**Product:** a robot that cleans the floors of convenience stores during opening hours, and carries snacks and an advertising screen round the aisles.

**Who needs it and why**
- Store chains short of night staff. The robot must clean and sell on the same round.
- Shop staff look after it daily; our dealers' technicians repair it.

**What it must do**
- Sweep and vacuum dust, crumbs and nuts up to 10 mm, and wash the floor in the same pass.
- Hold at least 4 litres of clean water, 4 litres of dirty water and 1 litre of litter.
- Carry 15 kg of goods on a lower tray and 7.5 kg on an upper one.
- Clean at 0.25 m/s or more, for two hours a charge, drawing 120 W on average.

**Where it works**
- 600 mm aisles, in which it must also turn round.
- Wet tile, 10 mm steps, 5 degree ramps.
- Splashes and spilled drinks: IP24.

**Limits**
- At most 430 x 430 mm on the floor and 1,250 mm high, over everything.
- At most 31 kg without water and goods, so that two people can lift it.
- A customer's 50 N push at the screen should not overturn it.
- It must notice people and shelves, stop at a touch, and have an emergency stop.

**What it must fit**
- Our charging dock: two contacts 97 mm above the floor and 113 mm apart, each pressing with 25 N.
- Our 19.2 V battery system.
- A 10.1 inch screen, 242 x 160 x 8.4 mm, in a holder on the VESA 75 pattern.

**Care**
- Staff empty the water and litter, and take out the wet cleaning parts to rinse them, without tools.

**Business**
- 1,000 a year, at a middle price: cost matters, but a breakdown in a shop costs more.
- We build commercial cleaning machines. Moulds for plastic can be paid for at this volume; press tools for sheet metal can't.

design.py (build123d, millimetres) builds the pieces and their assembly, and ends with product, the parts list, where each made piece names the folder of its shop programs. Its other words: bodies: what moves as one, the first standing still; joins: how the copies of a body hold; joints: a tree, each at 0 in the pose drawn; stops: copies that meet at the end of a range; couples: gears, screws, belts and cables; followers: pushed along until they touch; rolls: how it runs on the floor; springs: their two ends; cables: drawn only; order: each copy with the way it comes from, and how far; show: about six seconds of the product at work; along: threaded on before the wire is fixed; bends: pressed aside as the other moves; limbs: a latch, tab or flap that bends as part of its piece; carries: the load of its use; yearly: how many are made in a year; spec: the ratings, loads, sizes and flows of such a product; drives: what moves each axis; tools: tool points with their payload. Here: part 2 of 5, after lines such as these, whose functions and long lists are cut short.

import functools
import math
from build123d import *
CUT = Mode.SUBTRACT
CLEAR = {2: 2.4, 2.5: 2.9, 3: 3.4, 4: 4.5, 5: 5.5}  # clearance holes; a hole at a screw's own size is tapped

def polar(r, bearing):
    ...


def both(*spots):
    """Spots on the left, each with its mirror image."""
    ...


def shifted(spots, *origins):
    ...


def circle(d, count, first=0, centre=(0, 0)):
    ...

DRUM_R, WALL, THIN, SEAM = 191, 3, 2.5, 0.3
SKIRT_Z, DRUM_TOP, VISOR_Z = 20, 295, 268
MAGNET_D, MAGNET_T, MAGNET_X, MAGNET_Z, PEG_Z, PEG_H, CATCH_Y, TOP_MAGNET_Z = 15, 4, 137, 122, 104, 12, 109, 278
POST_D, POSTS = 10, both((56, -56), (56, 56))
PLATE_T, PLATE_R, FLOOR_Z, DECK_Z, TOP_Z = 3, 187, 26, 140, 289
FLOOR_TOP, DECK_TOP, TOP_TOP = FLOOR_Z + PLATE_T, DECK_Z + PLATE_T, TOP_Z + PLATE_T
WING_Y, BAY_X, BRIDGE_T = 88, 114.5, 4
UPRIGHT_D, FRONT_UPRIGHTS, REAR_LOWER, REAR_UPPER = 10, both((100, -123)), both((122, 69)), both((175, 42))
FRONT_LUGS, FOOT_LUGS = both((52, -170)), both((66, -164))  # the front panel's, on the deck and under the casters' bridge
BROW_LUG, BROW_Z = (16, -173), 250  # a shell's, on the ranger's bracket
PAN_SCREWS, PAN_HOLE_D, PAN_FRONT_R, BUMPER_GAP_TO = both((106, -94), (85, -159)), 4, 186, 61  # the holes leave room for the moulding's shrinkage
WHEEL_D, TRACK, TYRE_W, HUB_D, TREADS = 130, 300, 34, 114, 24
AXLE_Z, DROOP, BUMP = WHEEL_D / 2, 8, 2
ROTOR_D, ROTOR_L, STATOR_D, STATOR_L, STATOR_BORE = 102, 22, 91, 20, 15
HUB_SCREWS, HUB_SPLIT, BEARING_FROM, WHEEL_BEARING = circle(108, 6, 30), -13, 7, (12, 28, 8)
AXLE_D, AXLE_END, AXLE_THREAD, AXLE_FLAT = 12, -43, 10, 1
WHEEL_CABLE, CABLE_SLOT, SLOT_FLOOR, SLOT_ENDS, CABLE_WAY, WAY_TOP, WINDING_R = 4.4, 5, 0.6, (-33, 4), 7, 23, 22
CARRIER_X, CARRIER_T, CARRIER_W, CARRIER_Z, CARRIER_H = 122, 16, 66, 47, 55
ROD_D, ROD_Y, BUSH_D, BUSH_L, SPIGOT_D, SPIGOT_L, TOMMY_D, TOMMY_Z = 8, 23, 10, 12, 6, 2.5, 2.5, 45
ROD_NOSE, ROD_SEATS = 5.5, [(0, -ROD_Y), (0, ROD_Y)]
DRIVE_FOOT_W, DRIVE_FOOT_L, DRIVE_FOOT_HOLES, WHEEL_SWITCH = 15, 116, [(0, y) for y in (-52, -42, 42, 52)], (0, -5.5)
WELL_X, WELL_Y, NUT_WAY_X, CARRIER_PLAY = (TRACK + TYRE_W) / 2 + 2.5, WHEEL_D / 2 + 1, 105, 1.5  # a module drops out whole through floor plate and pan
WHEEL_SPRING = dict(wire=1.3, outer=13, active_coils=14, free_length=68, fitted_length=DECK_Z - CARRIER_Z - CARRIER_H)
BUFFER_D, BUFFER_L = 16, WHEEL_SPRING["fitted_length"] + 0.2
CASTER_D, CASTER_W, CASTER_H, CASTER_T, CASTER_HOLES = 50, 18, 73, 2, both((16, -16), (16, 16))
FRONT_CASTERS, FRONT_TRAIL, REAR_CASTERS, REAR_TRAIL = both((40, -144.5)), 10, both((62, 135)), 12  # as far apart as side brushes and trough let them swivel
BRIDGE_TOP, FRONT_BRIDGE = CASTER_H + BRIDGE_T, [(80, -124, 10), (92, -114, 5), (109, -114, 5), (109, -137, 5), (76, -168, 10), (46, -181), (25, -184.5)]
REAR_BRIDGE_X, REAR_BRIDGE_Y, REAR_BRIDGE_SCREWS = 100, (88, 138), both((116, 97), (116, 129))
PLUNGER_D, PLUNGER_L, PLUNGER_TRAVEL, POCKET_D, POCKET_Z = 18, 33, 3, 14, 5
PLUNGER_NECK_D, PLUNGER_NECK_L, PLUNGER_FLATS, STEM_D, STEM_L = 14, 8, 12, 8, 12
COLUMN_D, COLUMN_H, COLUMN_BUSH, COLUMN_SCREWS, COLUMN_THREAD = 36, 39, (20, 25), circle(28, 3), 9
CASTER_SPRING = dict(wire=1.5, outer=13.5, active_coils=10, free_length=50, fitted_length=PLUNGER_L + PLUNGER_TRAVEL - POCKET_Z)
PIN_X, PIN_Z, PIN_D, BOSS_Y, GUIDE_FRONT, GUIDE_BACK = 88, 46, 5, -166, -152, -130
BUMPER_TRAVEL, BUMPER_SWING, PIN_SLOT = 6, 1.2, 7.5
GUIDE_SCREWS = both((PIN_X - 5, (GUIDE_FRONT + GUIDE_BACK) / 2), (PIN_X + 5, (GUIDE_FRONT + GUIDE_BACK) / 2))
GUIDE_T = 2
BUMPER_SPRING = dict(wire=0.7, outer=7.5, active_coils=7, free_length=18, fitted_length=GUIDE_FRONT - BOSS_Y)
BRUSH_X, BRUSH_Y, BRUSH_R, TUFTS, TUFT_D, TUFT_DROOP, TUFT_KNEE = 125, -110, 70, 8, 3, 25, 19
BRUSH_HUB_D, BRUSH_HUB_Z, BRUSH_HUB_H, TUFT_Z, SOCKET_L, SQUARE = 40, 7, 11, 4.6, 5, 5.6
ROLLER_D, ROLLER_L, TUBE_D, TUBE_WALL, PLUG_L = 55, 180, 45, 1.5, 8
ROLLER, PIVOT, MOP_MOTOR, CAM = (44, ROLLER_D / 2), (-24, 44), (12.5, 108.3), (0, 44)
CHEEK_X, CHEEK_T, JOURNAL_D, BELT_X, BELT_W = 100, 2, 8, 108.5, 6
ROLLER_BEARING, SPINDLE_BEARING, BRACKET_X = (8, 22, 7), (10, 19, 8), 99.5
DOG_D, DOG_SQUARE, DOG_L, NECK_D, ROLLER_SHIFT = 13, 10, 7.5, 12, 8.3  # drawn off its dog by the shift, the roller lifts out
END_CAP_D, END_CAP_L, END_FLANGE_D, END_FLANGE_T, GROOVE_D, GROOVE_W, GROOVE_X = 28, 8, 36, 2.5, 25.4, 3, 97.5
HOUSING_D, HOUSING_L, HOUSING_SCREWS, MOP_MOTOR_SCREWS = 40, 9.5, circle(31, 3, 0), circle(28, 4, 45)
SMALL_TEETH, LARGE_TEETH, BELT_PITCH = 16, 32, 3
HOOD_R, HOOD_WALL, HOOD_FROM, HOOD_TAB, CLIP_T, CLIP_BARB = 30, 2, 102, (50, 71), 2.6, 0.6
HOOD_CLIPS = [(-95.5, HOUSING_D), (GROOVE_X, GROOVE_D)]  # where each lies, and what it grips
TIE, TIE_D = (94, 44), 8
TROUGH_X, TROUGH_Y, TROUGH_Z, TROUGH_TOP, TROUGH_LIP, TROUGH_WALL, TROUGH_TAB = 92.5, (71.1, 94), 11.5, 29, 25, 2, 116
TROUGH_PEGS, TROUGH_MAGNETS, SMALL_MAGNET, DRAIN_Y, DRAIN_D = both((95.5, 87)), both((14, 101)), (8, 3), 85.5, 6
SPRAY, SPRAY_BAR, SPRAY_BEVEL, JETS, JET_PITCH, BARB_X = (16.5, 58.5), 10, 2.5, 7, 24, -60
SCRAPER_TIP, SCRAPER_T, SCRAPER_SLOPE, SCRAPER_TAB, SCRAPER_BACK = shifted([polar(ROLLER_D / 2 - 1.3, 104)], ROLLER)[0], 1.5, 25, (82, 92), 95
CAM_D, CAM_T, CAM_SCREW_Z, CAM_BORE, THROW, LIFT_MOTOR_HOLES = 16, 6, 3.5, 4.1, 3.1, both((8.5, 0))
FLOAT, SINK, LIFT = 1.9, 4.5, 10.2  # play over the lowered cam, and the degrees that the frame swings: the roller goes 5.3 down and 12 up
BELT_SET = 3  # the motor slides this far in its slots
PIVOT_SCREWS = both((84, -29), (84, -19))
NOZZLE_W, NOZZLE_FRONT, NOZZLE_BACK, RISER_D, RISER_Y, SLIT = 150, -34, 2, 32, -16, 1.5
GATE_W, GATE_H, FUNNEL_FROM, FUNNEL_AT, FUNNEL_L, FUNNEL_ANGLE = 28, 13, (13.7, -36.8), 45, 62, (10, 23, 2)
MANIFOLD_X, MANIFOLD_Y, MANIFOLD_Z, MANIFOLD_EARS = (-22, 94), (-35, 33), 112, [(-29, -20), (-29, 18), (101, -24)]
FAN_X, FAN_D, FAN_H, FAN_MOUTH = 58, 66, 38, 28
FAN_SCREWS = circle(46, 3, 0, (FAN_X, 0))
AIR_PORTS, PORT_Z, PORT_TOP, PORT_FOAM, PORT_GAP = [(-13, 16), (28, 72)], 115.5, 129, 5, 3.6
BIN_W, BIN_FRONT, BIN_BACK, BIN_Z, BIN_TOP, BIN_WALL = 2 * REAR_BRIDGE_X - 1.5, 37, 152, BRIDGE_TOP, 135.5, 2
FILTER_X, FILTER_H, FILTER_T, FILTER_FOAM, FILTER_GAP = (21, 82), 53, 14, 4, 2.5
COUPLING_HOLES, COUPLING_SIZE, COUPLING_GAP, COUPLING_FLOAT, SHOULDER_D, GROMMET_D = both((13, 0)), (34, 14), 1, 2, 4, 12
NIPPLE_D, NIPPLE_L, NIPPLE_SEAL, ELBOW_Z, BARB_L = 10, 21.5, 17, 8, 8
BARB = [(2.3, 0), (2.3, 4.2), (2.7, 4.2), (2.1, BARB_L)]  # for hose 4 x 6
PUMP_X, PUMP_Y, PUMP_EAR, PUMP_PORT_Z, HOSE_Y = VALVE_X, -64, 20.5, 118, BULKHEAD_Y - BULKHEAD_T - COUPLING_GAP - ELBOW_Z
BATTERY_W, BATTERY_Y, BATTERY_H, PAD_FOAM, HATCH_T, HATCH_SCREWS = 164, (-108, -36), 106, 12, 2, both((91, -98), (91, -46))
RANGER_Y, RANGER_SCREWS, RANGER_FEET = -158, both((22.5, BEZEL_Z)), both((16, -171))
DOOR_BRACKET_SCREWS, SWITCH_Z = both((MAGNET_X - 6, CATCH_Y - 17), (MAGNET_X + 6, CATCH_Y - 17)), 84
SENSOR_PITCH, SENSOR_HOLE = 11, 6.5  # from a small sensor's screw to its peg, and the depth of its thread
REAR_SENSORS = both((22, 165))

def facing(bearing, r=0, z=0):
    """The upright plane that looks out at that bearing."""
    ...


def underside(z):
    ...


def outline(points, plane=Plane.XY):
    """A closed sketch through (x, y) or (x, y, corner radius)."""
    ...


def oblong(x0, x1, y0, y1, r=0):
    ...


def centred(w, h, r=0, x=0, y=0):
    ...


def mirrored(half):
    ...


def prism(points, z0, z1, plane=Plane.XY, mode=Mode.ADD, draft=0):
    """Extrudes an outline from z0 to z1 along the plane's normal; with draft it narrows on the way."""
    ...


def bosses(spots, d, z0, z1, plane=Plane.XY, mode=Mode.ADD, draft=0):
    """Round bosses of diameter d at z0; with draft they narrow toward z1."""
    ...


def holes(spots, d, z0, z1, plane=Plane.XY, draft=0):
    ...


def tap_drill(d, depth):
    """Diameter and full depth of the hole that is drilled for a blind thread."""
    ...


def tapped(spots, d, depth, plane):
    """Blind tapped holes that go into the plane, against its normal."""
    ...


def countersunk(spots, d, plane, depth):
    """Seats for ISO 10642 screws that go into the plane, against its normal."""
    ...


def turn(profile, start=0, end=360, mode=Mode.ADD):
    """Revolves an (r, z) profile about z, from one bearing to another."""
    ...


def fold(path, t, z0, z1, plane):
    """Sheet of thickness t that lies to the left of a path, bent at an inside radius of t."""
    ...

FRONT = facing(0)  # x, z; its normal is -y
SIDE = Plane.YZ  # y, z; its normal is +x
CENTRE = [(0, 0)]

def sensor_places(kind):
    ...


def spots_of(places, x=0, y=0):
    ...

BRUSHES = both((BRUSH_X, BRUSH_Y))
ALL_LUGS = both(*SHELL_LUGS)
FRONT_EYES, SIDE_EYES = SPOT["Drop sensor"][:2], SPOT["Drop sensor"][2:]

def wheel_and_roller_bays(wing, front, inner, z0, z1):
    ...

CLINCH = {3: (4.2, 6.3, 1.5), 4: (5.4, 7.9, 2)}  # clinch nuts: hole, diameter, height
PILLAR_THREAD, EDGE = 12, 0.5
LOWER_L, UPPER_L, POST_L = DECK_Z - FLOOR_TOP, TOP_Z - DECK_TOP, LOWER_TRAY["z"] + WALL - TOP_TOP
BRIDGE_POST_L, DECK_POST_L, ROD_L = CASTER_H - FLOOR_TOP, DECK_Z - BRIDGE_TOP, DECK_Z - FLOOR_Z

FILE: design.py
def chamfered(r0, r1, z0, z1, edge=EDGE):
    return [(r0, z0), (r1 - edge, z0), (r1, z0 + edge), (r1, z1 - edge), (r1 - edge, z1), (r0, z1)]


def pillar(d, length, thread):
    with BuildPart() as bar:
        turn(chamfered(0, d / 2, 0, length))
        for end in (underside(0), Plane.XY.offset(length)):
            tapped(CENTRE, thread, PILLAR_THREAD, end)
    return bar.part


def make_lower_upright():
    return pillar(UPRIGHT_D, LOWER_L, 5)


def make_bridge_post():
    return pillar(UPRIGHT_D, BRIDGE_POST_L, 5)


def make_deck_post():
    return pillar(UPRIGHT_D, DECK_POST_L, 5)


def make_upper_upright():
    return pillar(UPRIGHT_D, UPPER_L, 5)


def make_post():
    return pillar(POST_D, POST_L, 5)


def rod_profile():
    r, spigot, nose = ROD_D / 2 - 0.02, SPIGOT_D / 2 - 0.008, SPIGOT_D / 2 - 0.03  # g6 and d9, in reamed holes
    return [*chamfered(0, spigot, -SPIGOT_L, 0, 0.3)[:3], (spigot, 0), *chamfered(0, r, 0, ROD_L, 0.3)[1:-1], (nose, ROD_L), *chamfered(0, nose, ROD_L, ROD_L + ROD_NOSE, 1.5)[3:]]


def make_guide_rod():
    """It is screwed to the module's foot, held by a pin in the cross hole; its nose plugs into the deck."""
    with BuildPart() as rod:
        turn(rod_profile())
        tapped(CENTRE, 4, PILLAR_THREAD, underside(-SPIGOT_L))
        holes([(0, TOMMY_Z)], TOMMY_D, -ROD_D, ROD_D, SIDE)
    return rod.part


def make_drive_foot():
    """It carries a module's rods and switch. With its four screws out, and the motor unplugged through the battery's bay, the module comes out below."""
    with BuildPart() as foot:
        prism(centred(DRIVE_FOOT_W, DRIVE_FOOT_L, 3), 0, PLATE_T)
        holes(ROD_SEATS, SPIGOT_D, 0, PLATE_T)
        holes(DRIVE_FOOT_HOLES, CLEAR[4], 0, PLATE_T)
        holes([WHEEL_SWITCH], CLEAR[3], 0, PLATE_T)
        holes(shifted([(0, SENSOR_PITCH)], WHEEL_SWITCH), 6.3, 0, PLATE_T)
    return foot.part


def make_front_caster_bridge():
    """It is clamped between the front posts. The plungers rest on it, and its holes keep them from turning."""
    with BuildPart() as bridge:
        prism(mirrored(FRONT_BRIDGE), CASTER_H, BRIDGE_TOP)
        prism(centred(30, 34, 8, y=-154), CASTER_H, BRIDGE_TOP, mode=CUT)
        with BuildSketch(Plane.XY.offset(CASTER_H)):
            with Locations(*FRONT_CASTERS):
                Circle(PLUNGER_NECK_D / 2 + 0.4)
            with Locations(*shifted(both((PLUNGER_FLATS + 0.4, 0)), *FRONT_CASTERS)):
                Rectangle(PLUNGER_FLATS, PLUNGER_D, mode=CUT)
        extrude(amount=BRIDGE_T, mode=CUT)
        holes(shifted(COLUMN_SCREWS, *FRONT_CASTERS), CLEAR[4], CASTER_H, BRIDGE_TOP)
        holes(FRONT_UPRIGHTS, CLEAR[5], CASTER_H, BRIDGE_TOP)
        holes(spots_of(FRONT_EYES), CLEAR[3], CASTER_H, BRIDGE_TOP)
        holes(spots_of(FRONT_EYES, SENSOR_PITCH), 6.3, CASTER_H, BRIDGE_TOP)
        holes(FOOT_LUGS, 3, CASTER_H, BRIDGE_TOP)
    return bridge.part


def make_rear_caster_bridge():
    """It hangs from the deck, and the bin slides on its floor. With the bin out, the roller lifts out ahead of it and passes between its legs."""
    x, under = REAR_BRIDGE_X + BRIDGE_T, DECK_Z - BRIDGE_T
    with BuildPart() as bridge:
        fold(mirrored([(-x - 20, under), (-x, under), (-x, CASTER_H)]), BRIDGE_T, -REAR_BRIDGE_Y[1], -REAR_BRIDGE_Y[0], FRONT)
        prism(oblong(-86, 86, REAR_BRIDGE_Y[0], 158, 4), CASTER_H, BIN_Z)
        prism(oblong(-31, 31, 150, 183, 4), CASTER_H, BIN_Z)
        holes(shifted([(0, SENSOR_PITCH)], *REAR_SENSORS), 6.3, CASTER_H, BIN_Z)
        countersunk(REAR_SENSORS, 3, Plane.XY.offset(BIN_Z), BRIDGE_T)
        holes(shifted(CASTER_HOLES, *REAR_CASTERS), 4, CASTER_H, BIN_Z)
        holes(REAR_BRIDGE_SCREWS, 4, under, DECK_Z)
    return bridge.part


def make_door_bracket():
    with BuildPart() as bracket:
        fold([(CATCH_Y, SWITCH_Z - 14), (CATCH_Y, DECK_Z), (CATCH_Y - 25, DECK_Z)], PLATE_T, -12, 12, SIDE)
        prism(centred(3.6, PEG_H + 1, 0.5, y=PEG_Z), -CATCH_Y, -100, FRONT, CUT)
        holes([(0, SWITCH_Z)], 12.2, -CATCH_Y, -100, FRONT)
        holes([(x - MAGNET_X, y) for x, y in DOOR_BRACKET_SCREWS if x > 0], CLEAR[3], DECK_Z - PLATE_T, DECK_Z)
    return bracket.part


def make_ranger_bracket():
    """Its head carries the shells' front ends."""
    front, back = RANGER_Y - 21, RANGER_Y + PLATE_T
    with BuildPart() as bracket:
        fold([(front, DECK_TOP), (back, DECK_TOP), (back, BROW_Z), (front, BROW_Z)], PLATE_T, -30, 30, SIDE)
        holes(RANGER_SCREWS, CLEAR[3], 150, 160, FRONT)
        holes(RANGER_FEET, 3, DECK_TOP, DECK_TOP + PLATE_T)
        holes(both(BROW_LUG), 3, BROW_Z - PLATE_T, BROW_Z)
    return bracket.part


HATCH_X = BATTERY_W / 2 + 16


def make_battery_hatch():
    """It carries the battery, and ties the floor plate across its window."""
    with BuildPart() as hatch:
        prism(oblong(-HATCH_X, HATCH_X, *BATTERY_Y, 6), 0, HATCH_T)
        countersunk(HATCH_SCREWS, 3, Plane.XY.offset(HATCH_T), HATCH_T)
    return hatch.part


def make_battery_pad():
    with BuildPart() as pad:
        prism(centred(BATTERY_W - 60, 40, 3), 0, PAD_FOAM)
    return pad.part


def make_bumper_guide():
    """The rear hole is a slot: struck at a corner, the bumper swings about the far pin and cannot jam."""
    with BuildPart() as guide:
        fold([(GUIDE_FRONT, PIN_Z + 7), (GUIDE_FRONT, FLOOR_TOP), (GUIDE_BACK, FLOOR_TOP), (GUIDE_BACK, PIN_Z + 7)], GUIDE_T, -10, 10, SIDE)
        holes([(0, PIN_Z)], PIN_D + 0.3, -GUIDE_BACK, -GUIDE_FRONT, FRONT)
        with BuildSketch(FRONT.offset(-GUIDE_BACK)):
            with Locations((0, PIN_Z)):
                SlotOverall(PIN_SLOT, PIN_D + 0.3)
        extrude(amount=GUIDE_T, mode=CUT)
        holes([(x - PIN_X, y) for x, y in GUIDE_SCREWS if x > 0], CLINCH[3][0], FLOOR_TOP, FLOOR_TOP + GUIDE_T)
    return guide.part


def ring(bore, outside, length):
    with BuildPart() as tube:
        turn(oblong(bore / 2, outside / 2, 0, length))
    return tube.part


def coil(spring):
    return ring(spring["outer"] - 2 * spring["wire"], spring["outer"], spring["fitted_length"])


def make_bumper_spring():
    return coil(BUMPER_SPRING)


def make_wheel_spring():
    return coil(WHEEL_SPRING)


PAN_TOP, NOZZLE_DRAFT = SKIRT_Z + WALL, 2


def nozzle(wall=0):
    return oblong(wall - NOZZLE_W / 2, NOZZLE_W / 2 - wall, NOZZLE_FRONT + wall, NOZZLE_BACK - wall, 3.5 - wall)


def make_floor_pan():
    """Its front edge stands back for the bumper's stroke, and battery and drive modules come out through it."""
    with BuildPart() as pan:
        bosses(CENTRE, 2 * DRUM_R, SKIRT_Z, PAN_TOP)
        turn(oblong(PAN_FRONT_R, 200, SKIRT_Z, PAN_TOP), -BUMPER_GAP_TO, BUMPER_GAP_TO, CUT)
        prism(oblong(-HATCH_X - 0.7, HATCH_X + 0.7, BATTERY_Y[0] - 0.7, BATTERY_Y[1] + 0.7, 6), SKIRT_Z, PAN_TOP, mode=CUT)
        wheel_and_roller_bays(93, NOZZLE_BACK + 3, NUT_WAY_X, SKIRT_Z, PAN_TOP)
        prism(nozzle(), SKIRT_Z, 10, draft=NOZZLE_DRAFT)
        prism(nozzle(THIN), SKIRT_Z, 10, mode=CUT, draft=-NOZZLE_DRAFT)
        prism(centred(NOZZLE_W - 16, 10, y=NOZZLE_FRONT), 15, 9, mode=CUT, draft=-5)
        bosses([(0, RISER_Y)], RISER_D + 5, PAN_TOP, PAN_TOP + 8, draft=1)
        holes([(0, RISER_Y)], RISER_D + 0.1, PAN_TOP, PAN_TOP + 8, draft=-0.6)
        holes([(0, RISER_Y)], RISER_D - 4, SKIRT_Z, PAN_TOP)
        bosses(PAN_SCREWS, 9, PAN_TOP, FLOOR_Z, draft=2)
        holes(PAN_SCREWS + ALL_LUGS, PAN_HOLE_D, SKIRT_Z, FLOOR_Z)
        holes(PIVOT_SCREWS, 6.5, SKIRT_Z, PAN_TOP)  # the roller unit is unscrewed through these
        holes(BRUSHES, 10, SKIRT_Z, PAN_TOP)
        holes(spots_of(sensor_places("Drop sensor")[2:], SENSOR_PITCH), 9, SKIRT_Z, PAN_TOP)
    return pan.part


def nozzle_lip(length, height, t):
    with BuildPart() as lip:
        prism(oblong(-length / 2, length / 2, 0.7, height, 1), 0, t)
    return lip.part


def make_rear_lip():
    return nozzle_lip(NOZZLE_W - 1.6, SKIRT_Z, 2)


def make_side_lip():
    return nozzle_lip(NOZZLE_BACK - NOZZLE_FRONT + 4, SKIRT_Z - 0.1, 2)


def front_lip_outline():
    """y runs down from the pan."""
    half, hem = NOZZLE_W / 2 - 0.8, SKIRT_Z - SLIT
    return mirrored([(half, 0.7, 1), (half, hem, 1), (GATE_W / 2, hem, 1), (GATE_W / 2, SKIRT_Z - GATE_H, 2)])


def make_front_lip():
    """The air enters at 16 m/s: with dust by the slit under it, with crumbs and nuts by the open gate ahead of the riser."""
    with BuildPart() as lip:
        prism(front_lip_outline(), 0, 1)
    return lip.part


def make_litter_guide():
    """Two of them hang under the battery hatch, and lead what the side brushes bring to the gate."""
    w, h, t = FUNNEL_ANGLE
    with BuildPart() as guide:
        prism([(0, 0), (w, 0), (w, t), (t, t), (t, h), (0, h)], -FUNNEL_L / 2, FUNNEL_L / 2)
    return guide.part


# Drive modules; z runs outward along the axle from the tyre's middle

BEARING_TO, SEAT_R, FACE = BEARING_FROM + WHEEL_BEARING[2], WHEEL_BEARING[1] / 2 - 0.005, TYRE_W / 2  # 28 N7 for the 6001 bearings
CARRIER_OUT = CARRIER_X + CARRIER_T / 2 - TRACK / 2
HUB_TAPER, HUB_THREAD = 0.4, 8


def make_carrier():
    """The motor's cable leaves by the way above the axle, clear of nut and mop frame."""
    low = CARRIER_Z - AXLE_Z
    with BuildPart() as block:
        prism(centred(CARRIER_T, CARRIER_W), low, low + CARRIER_H)
        holes(ROD_SEATS, BUSH_D, low, low + CARRIER_H)
        holes(CENTRE, AXLE_D, -CARRIER_T, CARRIER_T, SIDE)
        prism([(-CABLE_WAY / 2, 0), (CABLE_WAY / 2, 0), (CABLE_WAY / 2, WAY_TOP, 3), (-CABLE_WAY / 2, WAY_TOP, 3)], -CARRIER_T, CARRIER_T, SIDE, CUT)
        holes(CENTRE, 6, low, 0)
    return block.part


def axle_profile():
    journal, seat = AXLE_D / 2 - 0.003, STATOR_BORE / 2 + 0.025  # 12 h6 for the standing rings of the 6001 bearings; the stator is pressed on
    shank = AXLE_D / 2 - 0.015
    return [(0, AXLE_END), (shank - 1, AXLE_END), (shank, AXLE_END + 1), (shank, -BEARING_TO - 1), (journal, -BEARING_TO), (journal, -BEARING_FROM), (seat - EDGE, -BEARING_FROM), (seat, EDGE - BEARING_FROM),
            (seat, BEARING_FROM - EDGE), (seat - EDGE, BEARING_FROM), (journal, BEARING_FROM), (journal, BEARING_TO - EDGE), (journal - EDGE, BEARING_TO), (0, BEARING_TO)]


def make_axle():
    """The motor's cable passes under the bearing in its slot, which ends short of the nut; the flat takes the set screw."""
    middle = CARRIER_X - TRACK / 2
    with BuildPart() as axle:
        turn(axle_profile())
        prism(oblong(-CABLE_SLOT / 2, CABLE_SLOT / 2, *SLOT_ENDS, 2), -SLOT_FLOOR, -10, SIDE, CUT)
        prism(oblong(AXLE_D / 2 - AXLE_FLAT, 10, -10, 10), middle - 6, middle + 6, mode=CUT)
    return axle.part


def hub_shell_profile(stock=0):
    """With stock: as it is cast."""
    bore, split_at, lean, cove = ROTOR_D / 2 - stock, HUB_SPLIT - stock, bool(stock) * 0.5, [0.8] * bool(stock)
    mouth = [(bore, split_at)] if stock else [(bore + EDGE, split_at), (bore, split_at + EDGE)]
    seat = [(SEAT_R - stock, BEARING_FROM)] if stock else [(SEAT_R + EDGE, BEARING_FROM), (SEAT_R, BEARING_FROM + EDGE)]
    return [(0, FACE + 1.5), (15, FACE + 1.5), (18, FACE), (HUB_D / 2 - HUB_TAPER, FACE, 1), (HUB_D / 2, split_at), *mouth, (bore - lean, ROTOR_L / 2 - stock, *cove), (48, ROTOR_L / 2 - stock), (47.6, FACE - 3.5, 1),
            (18, FACE - 3.5, 1.5), (17.5, BEARING_FROM), *seat, (SEAT_R - stock - lean, BEARING_TO - stock, *cove), (11, BEARING_TO - stock), (10.7, BEARING_TO + 1), (0, BEARING_TO + 1)]


def make_hub_shell():
    with BuildPart() as shell:
        turn(hub_shell_profile())
        tapped(HUB_SCREWS, 3, HUB_THREAD, underside(HUB_SPLIT))
    return shell.part


def hub_cover_profile(stock=0):
    spigot, top, lean, cove = ROTOR_D / 2 - 0.02 + stock, -ROTOR_L / 2 - 0.2, bool(stock) * 0.4, [0.8] * bool(stock)
    lead = [(spigot, top)] if stock else [(spigot, top - EDGE), (spigot - EDGE, top)]
    seat = [(SEAT_R - stock, -BEARING_FROM)] if stock else [(SEAT_R + EDGE, -BEARING_FROM), (SEAT_R, -BEARING_FROM - EDGE)]
    return [(10, -FACE), (HUB_D / 2 - 0.2, -FACE), (HUB_D / 2 - 0.3, HUB_SPLIT + stock), (spigot, HUB_SPLIT + stock), *lead, (48, top), (47.6, 3 - FACE, 1),
            (18, 3 - FACE, 1.5), (17.5, -BEARING_FROM), *seat, (SEAT_R - stock - lean, stock - BEARING_TO, *cove), (10.2, stock - BEARING_TO)]


def make_hub_cover():
    with BuildPart() as cover:
        turn(hub_cover_profile())
        holes(HUB_SCREWS, CLEAR[3], -FACE, HUB_SPLIT)
    return cover.part


def make_tyre():
    r, bore = WHEEL_D / 2, HUB_D / 2 + 0.02
    with BuildPart() as tyre:
        turn([(bore, -FACE), (r, -FACE, 3), (r, FACE, 3), (bore - HUB_TAPER, FACE), (bore, HUB_SPLIT)])
        holes(circle(WHEEL_D + 1, TREADS, 180 / TREADS), 5, -FACE, FACE)
    return tyre.part


def make_axle_spacer():
    with BuildPart() as spacer:
        turn(chamfered(AXLE_D / 2 + 0.1, 8, 0, -BEARING_TO - CARRIER_OUT, 0.3))
    return spacer.part


def make_stator():
    """A notch in its web leads the cable from the axle's slot to the windings."""
    r = WINDING_R
    with BuildPart() as stator:
        turn([(STATOR_BORE / 2, -5), (r, -5), (r, -STATOR_L / 2), (STATOR_D / 2, -STATOR_L / 2), (STATOR_D / 2, STATOR_L / 2), (r, STATOR_L / 2), (r, 5), (STATOR_BORE / 2, 5)])
        prism(oblong(-r, 0, -CABLE_SLOT / 2, CABLE_SLOT / 2), -5, 5, mode=CUT)
        with BuildSketch():
            with PolarLocations(STATOR_D / 2 - 6, 24):
                Rectangle(14, 2.5)
        extrude(amount=STATOR_L, both=True, mode=CUT)
    return stator.part


def make_encoder_ring():
    """It centres on the hub's bearing boss."""
    floor = FACE - 3.5
    with BuildPart() as track:
        turn([(17.95, floor - 2.5), (21, floor - 2.5), (21, floor - 1), (31, floor - 1), (31, floor), (19.6, floor), (17.95, floor - 1.65)])
    return track.part


def make_encoder_head():
    with BuildPart() as head:
        prism(centred(8, 16, 1, -WINDING_R - 5), STATOR_L / 2, STATOR_L / 2 + 1.8)
    return head.part


def make_magnet_rotor():
    with BuildPart() as rotor:
        turn(oblong(STATOR_D / 2 + 0.5, ROTOR_D / 2 - 0.02, -ROTOR_L / 2, ROTOR_L / 2))
        with BuildSketch():
            with PolarLocations(STATOR_D / 2 + 1, 28):
                Rectangle(4, 1.5)
        extrude(amount=ROTOR_L, both=True, mode=CUT)
    return rotor.part


def bearing_rings(bore, outside, width):
    middle = bore + 0.32 * (outside - bore)
    return ring(bore, middle, width), ring(middle + 0.2, outside, width)


def make_buffer():
    with BuildPart() as buffer:
        turn([(0, -6), (2, -6), (2, 0), (BUFFER_D / 2, 0), (BUFFER_D / 2, -BUFFER_L, 2), (0, -BUFFER_L)])
    return buffer.part


def make_stop_washer():
    return ring(ROD_D - 0.2, 15, CARRIER_Z - DROOP - FLOOR_Z)


# Casters; their origin is on the floor under the swivel

KING_PIN = [(0, 56), (6, 56), (6, 57.95), (4, 57.95), (4, 64), (15, 64)]


def make_caster_plate():
    with BuildPart() as plate:
        prism(centred(42, 42, 5), CASTER_H - CASTER_T, CASTER_H)
        turn([*KING_PIN, (15, CASTER_H - CASTER_T), (0, CASTER_H - CASTER_T)])
        holes(CASTER_HOLES, CLEAR[4], CASTER_H - CASTER_T, CASTER_H)
    return plate.part


def make_caster_stem():
    seat = BRIDGE_TOP - PLUNGER_NECK_L
    with BuildPart() as stem:
        turn([*KING_PIN, (15, 65), (STEM_D / 2, 65), *chamfered(0, STEM_D / 2, seat, seat + STEM_L)[3:]])
        hexagon(PLUNGER_FLATS, 65, seat)
    return stem.part


def plunger_profile():
    """z = 0 lies on the bridge."""
    r, neck = PLUNGER_D / 2 - 0.02, PLUNGER_NECK_D / 2  # 18 f7 in its bush
    return [*chamfered(STEM_D / 2, neck, -PLUNGER_NECK_L, 0, 0.3)[:3], (neck, 0), *chamfered(POCKET_D / 2, r, 0, PLUNGER_L, 0.3)[1:], (POCKET_D / 2, POCKET_Z), (STEM_D / 2, POCKET_Z)]


def make_caster_plunger():
    with BuildPart() as plunger:
        turn(plunger_profile())
        for x, y in both((PLUNGER_FLATS, 0)):
            prism(centred(PLUNGER_FLATS, PLUNGER_D, 0, x, y), -PLUNGER_NECK_L, 0, mode=CUT)
    return plunger.part


def column_profile():
    seat, deep, bore, roof = COLUMN_BUSH[0] / 2, COLUMN_BUSH[1], PLUNGER_D / 2 + 0.4, PLUNGER_L + PLUNGER_TRAVEL
    return [(bore, roof), (bore, deep), (seat, deep), (seat, EDGE), (seat + EDGE, 0), *chamfered(0, COLUMN_D / 2, 0, COLUMN_H)[1:], (0, roof)]


def make_caster_column():
    """Its roof seats the spring and ends the plunger's travel."""
    with BuildPart() as column:
        turn(column_profile())
        tapped([(x, -y) for x, y in COLUMN_SCREWS], 4, COLUMN_THREAD, underside(0))
    return column.part

def make_caster_spring():
    return coil(CASTER_SPRING)


def caster_fork(trail):
    half, axle = CASTER_W / 2 + 0.3, CASTER_D / 2
    with BuildPart() as fork:
        prism([(-12, 60), (trail - 8, axle - 7, 5), (trail + 8, axle - 7, 5), (14, 60)], -half - 2, half + 2, SIDE)
        prism(oblong(-20, 30, 0, 58), -half, half, SIDE, CUT)
        bosses(CENTRE, 32, 58, 63.95)
        holes(CENTRE, 8.1, 57, 64)
        bosses([(trail, axle)], 6, -half, half, SIDE)
    return fork.part


def make_caster_wheel():
    r, half = CASTER_D / 2, CASTER_W / 2
    with BuildPart() as wheel:
        turn([(3.05, -half), (8, -half), (9, 3 - half), (17, 3 - half), (18, -half), (r, -half, 4), (r, half, 4), (18, half), (17, half - 3), (9, half - 3), (8, half), (3.05, half)])
    return wheel.part


# Side brushes

SOCKETS = [Plane(Rot(0, 0, 360 * k / TUFTS) * Pos(BRUSH_HUB_D / 2, 0, TUFT_Z) * Rot(0, 90 + TUFT_DROOP, 0)) for k in range(TUFTS)]
HUB_RECESS, SOCKET_D = 3, TUFT_D + 0.1


def brush_hub_hollow():
    return [(0, HUB_RECESS), (6, HUB_RECESS), (6.1, BRUSH_HUB_H - THIN, 0.8), (BRUSH_HUB_D / 2 - 4, BRUSH_HUB_H - THIN, 0.5), (BRUSH_HUB_D / 2 - 3.8, 0), (0, 0)]


def make_brush_hub(drilled=True):
    with BuildPart() as hub:
        turn([(0, 0), (BRUSH_HUB_D / 2, 0), (BRUSH_HUB_D / 2 - 0.2, BRUSH_HUB_H, 1.5), (0, BRUSH_HUB_H)])
        turn(brush_hub_hollow(), mode=CUT)
        prism(centred(SQUARE, SQUARE), HUB_RECESS, BRUSH_HUB_H, mode=CUT, draft=-0.55)
        for plane in SOCKETS if drilled else ():
            holes(CENTRE, SOCKET_D, -SOCKET_L, 1, plane)
    return hub.part


def make_tuft():
    droop, reach, drop = math.radians(TUFT_DROOP), BRUSH_R - BRUSH_HUB_D / 2, BRUSH_HUB_Z + TUFT_Z
    length, bent = reach * math.cos(droop) + drop * math.sin(droop), reach * math.sin(droop) - drop * math.cos(droop)
    with BuildPart() as tuft:
        prism([(-1, 2), (1, 2), (5.5, length - 1), (3.2, length - 1), (0.6, 20), (1.1, length), (-1.1, length), (-0.6, 20), (-3.2, length - 1), (-5.5, length - 1)], -20, 2, SIDE)
        prism([(1, 0), (1, TUFT_KNEE, 50), (-bent, length), (-bent - 2, length), (-1, TUFT_KNEE, 50), (-1, 0)], -6, 6, FRONT, Mode.INTERSECT)
        bosses(CENTRE, TUFT_D, -SOCKET_L, 8)
    return tuft.part


def gearmotor(d, length, spots, shaft):
    """Gearbox and motor, behind the mounting face at z = 0."""
    with BuildPart() as case:
        turn([(shaft / 2 + 0.05, 0), (d / 2, 0), (d / 2, -0.42 * length), (d / 2 - 1, -0.42 * length), (d / 2 - 1, -length, 1.5), (0, -length), (0, -10), (shaft / 2 + 0.05, -10)])
        holes(spots, 3, -7, 0)
    return case.part


def flatted_shaft(d, length):
    with BuildPart() as shaft:
        turn(chamfered(0, d / 2, -10, length, 0.3))
        prism(oblong(d / 2 - 0.5, d, -d, d), 3, length, mode=CUT)
    return shaft.part


BRUSH_SHOULDER = FLOOR_TOP - BRUSH_HUB_Z - BRUSH_HUB_H
BRUSH_SHAFT_L = BRUSH_SHOULDER + BRUSH_HUB_H - HUB_RECESS - 0.4


def make_brush_shaft():
    with BuildPart() as shaft:
        bosses(CENTRE, 8, -10, BRUSH_SHOULDER)
        prism(centred(SQUARE - 0.1, SQUARE - 0.1, 0.4), BRUSH_SHOULDER, BRUSH_SHAFT_L)
        holes(CENTRE, 3, BRUSH_SHAFT_L - 9, BRUSH_SHAFT_L)
    return shaft.part


def make_felt_seal():
    return ring(8, 14, FLOOR_Z - PAN_TOP)


# Mop roller unit; cheeks and profiles are drawn in (y, z) and extruded across the robot
# The roller's front moves down: the pile meets the jets, then the floor, then the scraper over the trough behind it.

CHEEK_BACK = [(14, 8, 5), (62, 8, 8), (76, 24, 3), (TIE[0] + 5, 24, 3), (TIE[0] + 5, TIE[1] + 5, 4), (TIE[0] - 5, TIE[1] + 5, 4), (TIE[0] - 5, 34.5, 2), (79, 34.5, 2), (67, 46, 6)]
CAM_TOP = CAM[1] - THROW + CAM_D / 2 + FLOAT
PORT_THREAD = 10


def cheek_holes():
    holes([TIE], CLEAR[4], 0, CHEEK_T)
    holes([SPRAY], CLEAR[5], 0, CHEEK_T)
    holes([PIVOT], 6.25, 0, CHEEK_T)
    prism(oblong(SCRAPER_TAB[0] - 0.1, SCRAPER_TAB[1] + 0.1, TROUGH_TOP - 0.1, TROUGH_TOP + SCRAPER_T + 0.1), 0, CHEEK_T, mode=CUT)


def make_lift_cheek():
    """The lift cam raises it by its arch; lowered, the roller lies on the floor by its weight. The roller's cap sits in its keyhole, which opens upward."""
    (y, z), half = ROLLER, NECK_D / 2 + 1
    throat = [(y + half + 6, 46, 1), (y + half, 36), (y + half, z), (y - half, z), (y - half, 52, 6)]
    with BuildPart() as cheek:
        prism([(-32, 36, 6), (-12, 36, 2), (-12, CAM_TOP, 1), (14, CAM_TOP, 1), *CHEEK_BACK, *throat, (25, 66, 6), (10, 66, 6), (4, 60, 6), (-32, 60, 10)], 0, CHEEK_T)
        cheek_holes()
        holes([ROLLER], END_CAP_D + 0.3, 0, CHEEK_T)
    return cheek.part


def make_drive_cheek():
    """It carries the roller's motor and spindle."""
    with BuildPart() as cheek:
        prism([(-32, 36, 6), (14, 36, 4), *CHEEK_BACK, (39, 67, 20), (MOP_MOTOR[0] + 18, 126, 14), (MOP_MOTOR[0] - 18, 126, 14), (MOP_MOTOR[0] - 18, 54, 10), (-32, 54, 8)], 0, CHEEK_T)
        cheek_holes()
        holes([ROLLER], 15, 0, CHEEK_T)
        holes(shifted(HOUSING_SCREWS, ROLLER), CLEAR[3], 0, CHEEK_T)
        with BuildSketch():
            for spots, d in (([MOP_MOTOR], 8), (shifted(MOP_MOTOR_SCREWS, MOP_MOTOR), CLEAR[3])):
                with Locations(*spots):
                    SlotCenterToCenter(BELT_SET, d, rotation=math.degrees(math.atan2(ROLLER[1] - MOP_MOTOR[1], ROLLER[0] - MOP_MOTOR[0])))
        extrude(amount=CHEEK_T, mode=CUT)
    return cheek.part


def ported(section, ports, thread):
    """An extrusion between the cheeks, its screw ports tapped at both ends."""
    extrude(section, CHEEK_X, both=True)
    holes(ports, tap_drill(thread, 0)[0], -CHEEK_X, CHEEK_X)
    for end in (-1, 1):
        holes(ports, thread, end * CHEEK_X, end * (CHEEK_X - PORT_THREAD))


def make_tie_rod():
    return pillar(TIE_D, 2 * CHEEK_X, 4)


HOOD_X, HOOD_FRONT, HOOD_TOP = (HOOD_CLIPS[0][0] - CLIP_T / 2, HOOD_CLIPS[1][0] + CLIP_T / 2), SPRAY[0] + SPRAY_BAR / 2 + 0.2, ROLLER[1] + HOOD_R + HOOD_WALL


def hood_body(r):
    """All that lies under the hood's face of that radius, from the spray bar to the scraper."""
    (y, z), rim = ROLLER, shifted([polar(r, bearing) for bearing in (HOOD_FROM, 140, 180)], ROLLER)
    with BuildPart() as room:
        with BuildSketch(SIDE.offset(HOOD_X[0])):
            with BuildLine():
                ThreePointArc(rim)
                Polyline(rim[-1], (HOOD_FRONT, z + r), (HOOD_FRONT, z), (y, z), rim[0])
            make_face()
        extrude(amount=HOOD_X[1] - HOOD_X[0], dir=(1, 0, 0))
    return room.part


def hood_clip(x, d):
    (y, z), r = ROLLER, d / 2
    tips = z - math.sqrt(r * r - (r - CLIP_BARB)**2)
    with BuildPart() as clip:
        add(hood_body(HOOD_R + HOOD_WALL / 2))
        prism(centred(2 * CLIP_T, 2 * HOOD_R, 0, x, y), tips - 2, z + 8)
        prism(centred(CLIP_T, d + 4.5, 0, x, y), HOOD_TOP, 0, mode=Mode.INTERSECT, draft=0.55)
        holes([ROLLER], d, x - CLIP_T, x + CLIP_T, SIDE)
        prism(shifted(mirrored([(r + 0.6, tips - 2), (r - CLIP_BARB, tips), (0.5, z)]), (y, 0)), x - CLIP_T, x + CLIP_T, SIDE, CUT)
    return clip.part


def make_roller_hood():
    """It clips onto the bearing housing and into the groove of the roller's cap, and so locks the roller on its dog. It is pulled off by its tab."""
    wide, y = HOOD_TAB
    with BuildPart() as hood:
        add(hood_body(HOOD_R + HOOD_WALL))
        prism(centred(wide, HOOD_WALL + 0.4, y=y), ROLLER[1] + 9, HOOD_TOP - 1, draft=1)
        add(hood_body(HOOD_R), mode=CUT)
        for x, d in HOOD_CLIPS:
            add(hood_clip(x, d))
    return hood.part


def trough_body(wall=0):
    with BuildPart() as gutter:
        prism(oblong(wall - TROUGH_X, TROUGH_X - wall, TROUGH_Y[0] + wall, TROUGH_Y[1] - wall, 3 - wall), TROUGH_TOP, TROUGH_Z + wall, draft=1)
        fillet(gutter.edges().group_by(Axis.Z)[0], 2.8 - wall)
    return gutter.part


def trough_mouth():
    """What is open above the lip, which brushes the pile and slopes inward."""
    front, back = TROUGH_Y[0] - 1, TROUGH_Y[0] + 4
    with BuildPart() as mouth:
        prism([(front, TROUGH_TOP), (front, TROUGH_LIP + 0.5), (back, TROUGH_LIP - 2), (back, TROUGH_TOP)], -ROLLER_L / 2 - 0.3, ROLLER_L / 2 + 0.3, SIDE)
    return mouth.part


def trough_pockets():
    with BuildPart() as pockets:
        bosses(TROUGH_MAGNETS, SMALL_MAGNET[0] + 0.1, TROUGH_TOP - SMALL_MAGNET[1], TROUGH_TOP)
    return pockets.part


def make_trough():
    """Pegs and magnets hold it under the scraper. With the roller lifted, a finger on its tab drops it, and it slides out sideways under the skirt to be rinsed."""
    under = TROUGH_TOP - TROUGH_WALL
    with BuildPart() as trough:
        add(trough_body())
        prism(oblong(-22, 22, TROUGH_Y[1] - 8, TROUGH_TAB, 5), TROUGH_TOP, under, draft=1)
        for x, y in TROUGH_PEGS:
            prism(centred(11, 8, 2, x - math.copysign(2, x), y), TROUGH_TOP, under, draft=1)
        bosses(TROUGH_MAGNETS, SMALL_MAGNET[0] + 3.5, under, under - 2.6, draft=1)
        bosses(TROUGH_PEGS, 3, TROUGH_TOP, TROUGH_TOP + 2, draft=5)
        for room in (trough_body(TROUGH_WALL), trough_mouth(), trough_pockets()):
            add(room, mode=CUT)
    return trough.part


def spray_section():
    (y, z), half = SPRAY, SPRAY_BAR / 2
    return outline([(y + u, z + v, *radius) for u, v, *radius in mirrored([(half - SPRAY_BEVEL, -half), (half, SPRAY_BEVEL - half), (half, half, 1)])])


JET_X = [(k - JETS // 2) * JET_PITCH for k in range(JETS)]
JET_PLANE = Plane(Pos(*SPRAY) * facing(45).location)


def make_spray_bar():
    """Its jets point at the roller from a bevel above the pile, so that even drops fall on it."""
    with BuildPart() as bar:
        ported(spray_section(), [SPRAY], 5)
        holes([(0, x) for x in JET_X], 1, 0, SPRAY_BAR, JET_PLANE)
        holes([(SPRAY[1], BARB_X)], 5, SPRAY[0] - SPRAY_BAR, SPRAY[0], SIDE)
    return bar.part


def make_scraper():
    """The wrung water runs down its underside into the trough."""
    knee = SCRAPER_TIP[0] + (SCRAPER_TIP[1] - TROUGH_TOP) / math.tan(math.radians(SCRAPER_SLOPE))
    top = TROUGH_TOP + SCRAPER_T
    with BuildPart() as blade:
        fold([SCRAPER_TIP, (knee, TROUGH_TOP), (SCRAPER_BACK, TROUGH_TOP)], SCRAPER_T, 0.1 - CHEEK_X, CHEEK_X - 0.1, SIDE)
        prism(oblong(-CHEEK_X - CHEEK_T, CHEEK_X + CHEEK_T, *SCRAPER_TAB, 0.8), TROUGH_TOP, top)
        prism(oblong(-22, 22, SCRAPER_BACK - 5, SCRAPER_BACK + 12, 3), TROUGH_TOP, top)
        holes(TROUGH_PEGS, 3.3, TROUGH_TOP, top)
        holes([(0, DRAIN_Y)], DRAIN_D + 0.2, TROUGH_TOP, top)
    return blade.part


def make_roller_tube():
    return ring(TUBE_D - 2 * TUBE_WALL, TUBE_D, ROLLER_L)


PLUG_D, PLUG_X = TUBE_D - 2 * TUBE_WALL - 0.1, ROLLER_L / 2 - PLUG_L
BEARING_X, SPINDLE_X = CHEEK_X + CHEEK_T - END_CAP_L, CHEEK_X - SPINDLE_BEARING[2]
DOG_X, SQUARE_TO, DRIVE_END, FLAT_FROM = ROLLER_L / 2 - DOG_L, ROLLER_L / 2 + 0.3, BELT_X + 4.5, BELT_X - 4


def idle_stub_profile():
    journal, shoulder = JOURNAL_D / 2 + 0.003, BEARING_X - PLUG_X  # 8 k5 for the 608 bearing
    return [*chamfered(0, PLUG_D / 2, 0, PLUG_L)[:-1], (NECK_D / 2, PLUG_L), (NECK_D / 2, shoulder), (journal, shoulder), *chamfered(0, journal, shoulder, shoulder + ROLLER_BEARING[2])[3:]]


def make_idle_stub():
    with BuildPart() as stub:
        turn(idle_stub_profile())
    return stub.part


def drive_stub_profile():
    """z counts from the roller's middle."""
    seat, shaft, step = SPINDLE_BEARING[0] / 2 + 0.005, JOURNAL_D / 2, CHEEK_X + CHEEK_T  # 10 m5 for the 3800 bearing
    return [(0, DOG_X), (DOG_SQUARE / 2 - EDGE, DOG_X), (DOG_D / 2, DOG_X + 2), (DOG_D / 2, SPINDLE_X), (seat, SPINDLE_X), (seat, step - EDGE), (seat - EDGE, step), (shaft, step),
            *chamfered(0, shaft, step, DRIVE_END)[3:]]


def make_drive_stub():
    """It stays in the frame with its pulley, and its square turns the roller."""
    with BuildPart() as stub:
        turn(drive_stub_profile())
        for plane in (Plane.XY.rotated((0, 0, 90 * k)) for k in range(4)):
            prism(oblong(DOG_SQUARE / 2, DOG_D, -DOG_D, DOG_D), DOG_X, SQUARE_TO, plane, CUT)
        prism(oblong(JOURNAL_D / 2 - 0.5, 10, -10, 10), FLAT_FROM, DRIVE_END, mode=CUT)
    return stub.part


def dog_socket():
    with BuildPart() as room:
        prism(centred(DOG_SQUARE + 0.25, DOG_SQUARE + 0.25, 0.5), 0, PLUG_L, draft=0.55)
    return room.part


def make_drive_plug():
    """z runs into the tube."""
    r = PLUG_D / 2
    with BuildPart() as plug:
        turn([(0, 0), (r, 0), (r - 0.08, PLUG_L - EDGE), (r - EDGE, PLUG_L), (r - 2, PLUG_L), (r - 2.1, THIN, 1), (8.6, THIN, 1), (8.5, PLUG_L + 2, 1), (0, PLUG_L + 2)])
        add(dog_socket(), mode=CUT)
    return plug.part


def end_cap_profile():
    """z = 0 lies on the cheek's outside."""
    seat, floor, r, flange = ROLLER_BEARING[1] / 2 - 0.005, ROLLER_BEARING[2] - END_CAP_L, END_CAP_D / 2, END_FLANGE_D / 2  # 22 N7 for the 608 bearing
    groove = GROOVE_X - GROOVE_W / 2 - CHEEK_X - CHEEK_T
    return [(0, floor + 1), (9, floor + 1), (9, floor), (seat, floor), (seat, EDGE - END_CAP_L), (seat + EDGE, -END_CAP_L), (r - EDGE, -END_CAP_L), (r, EDGE - END_CAP_L),
            (r, groove), (GROOVE_D / 2, groove), (GROOVE_D / 2, groove + GROOVE_W), (r, groove + GROOVE_W), (r, 0), (flange, 0), *chamfered(0, flange, 0, END_FLANGE_T)[3:]]


def make_roller_cap():
    """It comes out with the roller, once the hood is out of its groove."""
    with BuildPart() as cap:
        turn(end_cap_profile())
    return cap.part


def housing_profile():
    """z = 0 lies on the cheek, which shuts the bearing in."""
    seat, deep = SPINDLE_BEARING[1] / 2, SPINDLE_BEARING[2]
    return [(8, -HOUSING_L), *chamfered(0, HOUSING_D / 2, -HOUSING_L, 0)[1:-1], (seat + EDGE, 0), (seat, -EDGE), (seat, -deep), (8, -deep)]


def make_bearing_housing():
    with BuildPart() as housing:
        turn(housing_profile())
        holes(HOUSING_SCREWS, 3, -HOUSING_L, 0)
    return housing.part


def pulley_r(teeth):
    return teeth * BELT_PITCH / 2 / math.pi - 0.38  # HTD 3M


def pulley(teeth, bore):
    r, half = pulley_r(teeth), BELT_W / 2 + 0.5
    with BuildPart() as wheel:
        turn([(bore / 2, -half - 0.75), (r + 2, -half - 0.75), (r + 2, -half), (r, -half), (r, half), (r + 2, half), (r + 2, half + 0.75), (bore / 2, half + 0.75)])
        holes(circle(2 * r - 0.5, teeth, 180 / teeth), 1.7, -half, half)
        holes(CENTRE, 3, 0, r + 1, SIDE)
    return wheel.part


def make_belt():
    (a, ra), (b, rb) = (Vector(*MOP_MOTOR), pulley_r(SMALL_TEETH)), (Vector(*ROLLER), pulley_r(LARGE_TEETH))
    way, slant = (b - a).normalized(), math.degrees(math.acos((ra - rb) / (b - a).length))
    with BuildPart() as belt:
        for out, mode in ((1.3, Mode.ADD), (0, CUT)):
            with BuildSketch():
                (p, q), (s, t) = [(a + n * (ra + out), b + n * (rb + out)) for n in (way.rotate(Axis.Z, slant), way.rotate(Axis.Z, -slant))]
                with BuildLine():
                    Line(p, q)
                    ThreePointArc(q, b + way * (rb + out), t)
                    Line(t, s)
                    ThreePointArc(s, a - way * (ra + out), p)
                make_face()
            extrude(amount=BELT_W / 2, both=True, mode=mode)
    return belt.part


def pivot_angle(side):
    path = [(side * 76, FLOOR_TOP), (side * BRACKET_X, FLOOR_TOP), (side * BRACKET_X, PIVOT[1] + 10)]
    fold(path[::side], PLATE_T, 14, 34, FRONT)
    holes([(x, y) for x, y in PIVOT_SCREWS if x * side > 0], 3, FLOOR_TOP, FLOOR_TOP + PLATE_T)
    holes([PIVOT], 5, side * 90, side * CHEEK_X, SIDE)


def make_pivot_bracket():
    with BuildPart() as bracket:
        pivot_angle(-1)
    return bracket.part


def make_lift_bracket():
    with BuildPart() as bracket:
        pivot_angle(1)
        prism(shifted([(-18, -7.5), (15, -7.5), (15, 4.5), (10, 10), (-18, 10)], CAM), BRACKET_X - PLATE_T, BRACKET_X, SIDE)
        holes([CAM], 5.2, 90, CHEEK_X, SIDE)
        countersunk(shifted(LIFT_MOTOR_HOLES, CAM), 3, SIDE.offset(BRACKET_X), PLATE_T)
    return bracket.part


def make_lift_cam():
    """An eccentric; a set screw holds it on the flat of the motor's shaft."""
    with BuildPart() as cam:
        bosses([(0, -THROW)], CAM_D, 0, CAM_T)
        holes(CENTRE, CAM_BORE, 0, CAM_T)
        holes([(0, CAM_SCREW_Z)], 3, 0, CAM_D, SIDE)
    return cam.part


def shoulder_screw(d, length, thread, thread_l):
    with BuildPart() as screw:
        turn([(0, 3), (d / 2 + 1.8, 3), (d / 2 + 1.8, 0), (d / 2, 0), (d / 2, -length), (thread / 2, -length), (thread / 2, -length - thread_l), (0, -length - thread_l)])
        socket(3, 3, 2)
    return screw.part


def barbs(*places):
    with BuildPart(mode=Mode.PRIVATE) as barb:
        turn([(0, 0), *BARB, (0, BARB_L)])
    with Locations(*places):
        add(barb.part)


SPRAY_NIPPLE, DRAIN_NIPPLE, COUPLING_NIPPLE = Pos(0, 0, 3), SIDE.location * Pos(0, 5, 5), FRONT.location * Pos(0, ELBOW_Z, COUPLING_SIZE[1] / 2)
PUMP_NIPPLES = [facing(bearing, 15, PUMP_PORT_Z - DECK_Z).location for bearing in (0, 180)]


def make_hose_end():
    """The end of a hose, as its barb widens it."""
    with BuildPart() as end:
        turn([*BARB, (3, BARB_L), (3.6, 4.6), (3.3, 4), (3.3, 0)])
    return end.part


def make_hose_clamp():
    with BuildPart() as clamp:
        bosses(CENTRE, 7.3, 0.3, 3.8)
        prism(oblong(0, 6, -2, 2, 0.8), 0.3, 3.8)
        holes(CENTRE, 6.3, 0.3, 3.8)
    return clamp.part


def make_barb():
    with BuildPart() as barb:
        hexagon(7, 0, 3)
        bosses(CENTRE, 5, -2.8, 0)
        barbs(SPRAY_NIPPLE)
        holes(CENTRE, 3, -3, 11)
    return barb.part


def make_drain_elbow():
    """Its dip tube points to -z, its barb to +x."""
    with BuildPart() as elbow:
        prism(centred(10, 10, 1), 0, 10)
        bosses(CENTRE, DRAIN_D, -15, 0)
        barbs(DRAIN_NIPPLE)
        holes(CENTRE, 4, -15, 6)
        holes([(0, 5)], 3.6, -2.5, 15, SIDE)
    return elbow.part


def make_strainer():
    """It is pushed onto the dip tube; its windows carry the mesh."""
    with BuildPart() as cup:
        turn([(0, 0), (6, 0), (6, 11), (DRAIN_D / 2 - 0.05, 11), (DRAIN_D / 2 - 0.05, 8), (5, 8), (5, 0.5), (0, 0.5)])
        with BuildSketch(Plane.XY.offset(0.5)):
            with PolarLocations(5.5, 6):
                Rectangle(3, 4)
        extrude(amount=7, mode=CUT)
    return cup.part


# Air path

MANIFOLD_TOP, AIR_DRAFT = DECK_Z - 1, 1


def manifold_plan(inset=0):
    return oblong(MANIFOLD_X[0] + inset, MANIFOLD_X[1] - inset, MANIFOLD_Y[0] + inset, MANIFOLD_Y[1] - inset, 5 - inset)


def manifold_rooms():
    """The dirty and the clean chamber."""
    middle = (AIR_PORTS[0][1] + AIR_PORTS[1][0]) / 2
    with BuildPart() as rooms:
        for x0, x1 in ((MANIFOLD_X[0] + THIN, middle - 0.8), (middle + 0.8, MANIFOLD_X[1] - THIN)):
            prism(oblong(x0, x1, MANIFOLD_Y[0] + THIN, MANIFOLD_Y[1] - THIN, THIN), MANIFOLD_TOP, MANIFOLD_Z + THIN, draft=AIR_DRAFT)
    return rooms.part


def air_ports(z0, z1, plane=FRONT):
    for x0, x1 in AIR_PORTS:
        prism(oblong(x0, x1, PORT_Z, PORT_TOP, 2), z0, z1, plane, CUT)


SEAL_X = (AIR_PORTS[0][0] - PORT_FOAM, AIR_PORTS[1][1] + PORT_FOAM)


def make_air_manifold():
    """The face round its ports leans as the bin's wall does, so that the gasket is squeezed evenly."""
    face = [(BIN_FRONT - PORT_GAP + (BIN_TOP - z) * math.tan(math.radians(AIR_DRAFT)), z) for z in (MANIFOLD_Z, MANIFOLD_TOP)]
    with BuildPart() as box:
        prism(manifold_plan(), MANIFOLD_TOP, MANIFOLD_Z, draft=AIR_DRAFT)
        prism(face + [(MANIFOLD_Y[1] - 2, MANIFOLD_TOP), (MANIFOLD_Y[1] - 2, MANIFOLD_Z)], *SEAL_X, SIDE)
        for x, y in MANIFOLD_EARS:
            prism(centred(16, 12, 2, x, y), DECK_Z - WALL, DECK_Z)
        add(manifold_rooms(), mode=CUT)
        air_ports(5 - MANIFOLD_Y[1], -BIN_FRONT)
        bosses([(0, RISER_Y)], RISER_D + 4.4, MANIFOLD_Z, MANIFOLD_Z - 8, draft=1)
        holes([(0, RISER_Y)], RISER_D + 0.1, MANIFOLD_Z, MANIFOLD_Z - 8, draft=-0.6)
        holes([(0, RISER_Y), (FAN_X, 0)], FAN_MOUTH, MANIFOLD_Z, MANIFOLD_Z + THIN)
        holes(FAN_SCREWS, CLEAR[3], MANIFOLD_Z, MANIFOLD_Z + THIN)
        holes(MANIFOLD_EARS, CLEAR[3], DECK_Z - WALL, DECK_Z)
    return box.part


def make_roof_gasket():
    with BuildPart() as gasket:
        prism(manifold_plan(1), 0, 1.5)
    return gasket.part


def make_port_gasket():
    with BuildPart() as gasket:
        prism(oblong(*SEAL_X, PORT_Z - PORT_FOAM, PORT_TOP + PORT_FOAM, 2), 0, PORT_FOAM)
        air_ports(0, PORT_FOAM, Plane.XY)
    return gasket.part


def make_fan_gasket():
    with BuildPart() as gasket:
        turn(oblong(FAN_MOUTH / 2, FAN_D / 2 - 4, 0, 2))
        holes(shifted(FAN_SCREWS, (-FAN_X, 0)), CLEAR[3], 0, 2)
    return gasket.part


def make_riser():
    return ring(RISER_D - 4, RISER_D, MANIFOLD_Z - PAN_TOP)


def make_fan_case():
    r = FAN_D / 2
    with BuildPart() as case:
        turn([(FAN_MOUTH / 2, 0), (r, 0, 2), (r, -21, 2), (18, -21), (18, -FAN_H, 2), (0, -FAN_H), (0, -28), (2.55, -28), (2.55, -18), (r - 3, -18), (r - 3, -7), (FAN_MOUTH / 2, -7)])
        holes(shifted(FAN_SCREWS, (-FAN_X, 0)), 3, -6.5, 0)
        with BuildSketch(Plane.XY.offset(-17)):
            with PolarLocations(r - 1, 8):
                Rectangle(8, 14)
        extrude(amount=8, mode=CUT)
    return case.part


def make_impeller():
    with BuildPart() as impeller:
        turn([(0, -28), (2.5, -28), (2.5, -17), (27, -17), (27, -15.5), (6, -15.5), (0, -10)])
        with BuildSketch(Plane.XY.offset(-15.5)):
            with PolarLocations(18, 9):
                Rectangle(17, 1.2, rotation=35)
        extrude(amount=7.5)
    return impeller.part


def bin_plan(inset=0):
    return oblong(inset - BIN_W / 2, BIN_W / 2 - inset, BIN_FRONT + inset, BIN_BACK - inset, 6 - inset)


def bin_body(wall=0):
    with BuildPart() as tray:
        prism(bin_plan(wall), BIN_TOP, BIN_Z + wall, draft=AIR_DRAFT)
        fillet(tray.edges().group_by(Axis.Z)[0], 3 - wall)
    return tray.part


FILTER_BACK, FILTER_TOP = BIN_FRONT + BIN_WALL + FILTER_GAP + FILTER_T, 3.3  # at the bin's rim, and how far under it the filter ends


def make_dust_bin():
    """The filter stands against its gasket on the front wall, between ribs on the floor and a tab of the lid."""
    x0, x1, back = *FILTER_X, FILTER_BACK + 1.1
    with BuildPart() as box:
        add(bin_body())
        add(bin_body(BIN_WALL), mode=CUT)
        prism([(x0 - 1.8, BIN_FRONT + 2.5), (x0 - 0.6, BIN_FRONT + 2.5), (x0 - 0.6, back), (x0 + 5, back), (x0 + 5, back + 1.2), (x0 - 1.8, back + 1.2)], BIN_Z + 14, BIN_Z + 1, draft=-0.55)
        for x, y in ((x1 - 5, back), (x1 + 0.5, back - 8)):
            prism(oblong(x, BIN_W / 2 - 2.5, y, y + 1.2), BIN_Z + 14, BIN_Z + 1.8, draft=-0.55)
        air_ports(-BIN_FRONT, -BIN_FRONT - 3)
        prism([(BIN_BACK - 1, BIN_TOP), (BIN_BACK + 22, BIN_TOP, 3), (BIN_BACK + 21.8, BIN_TOP - 12), (BIN_BACK + 20, BIN_TOP - 12), (BIN_BACK + 19.8, BIN_TOP - BIN_WALL, 1), (BIN_BACK - 1, BIN_TOP - BIN_WALL)], -30, 30, SIDE)
    return box.part


def make_bin_lid():
    """Its runners slide under the deck, and keep the bin's nose up."""
    with BuildPart() as lid:
        prism(bin_plan(), 0, BIN_WALL)
        for x, y in both((70, BIN_BACK - 25)):
            prism(centred(1.2, 40, 0, x, y), BIN_WALL, DECK_Z - BIN_TOP - 0.6, draft=2)
        prism(bin_plan(BIN_WALL + 0.2), 0, -3, draft=2)
        prism(bin_plan(BIN_WALL + 1.8), 0, -3, mode=CUT, draft=-2)
        prism(oblong(FILTER_X[0] + 10, FILTER_X[1] - 10, FILTER_BACK + 0.1, FILTER_BACK + 1.9), 0, -9, draft=2)
        prism(centred(1.4, 10, x=sum(FILTER_X) / 2, y=FILTER_BACK - 4), 0, 0.4 - FILTER_TOP, draft=2)
    return lid.part


def make_filter():
    with BuildPart() as cassette:
        prism(centred(FILTER_X[1] - FILTER_X[0], FILTER_H, 1), 0, FILTER_T)
        with BuildSketch(Plane.XY.offset(FILTER_T)):
            with GridLocations(5, 0, 10, 1):
                Rectangle(2.5, FILTER_H - 10)
        extrude(amount=-FILTER_T / 2, mode=CUT)
    return cassette.part


def make_filter_gasket():
    w, h = FILTER_X[1] - FILTER_X[0], FILTER_H - 2
    with BuildPart() as gasket:
        prism(centred(w, h, 2, y=-1), 0, FILTER_FOAM)
        prism(centred(w - 2 * FILTER_FOAM, h - 2 * FILTER_FOAM, 1, y=-1), 0, FILTER_FOAM, mode=CUT)
    return gasket.part
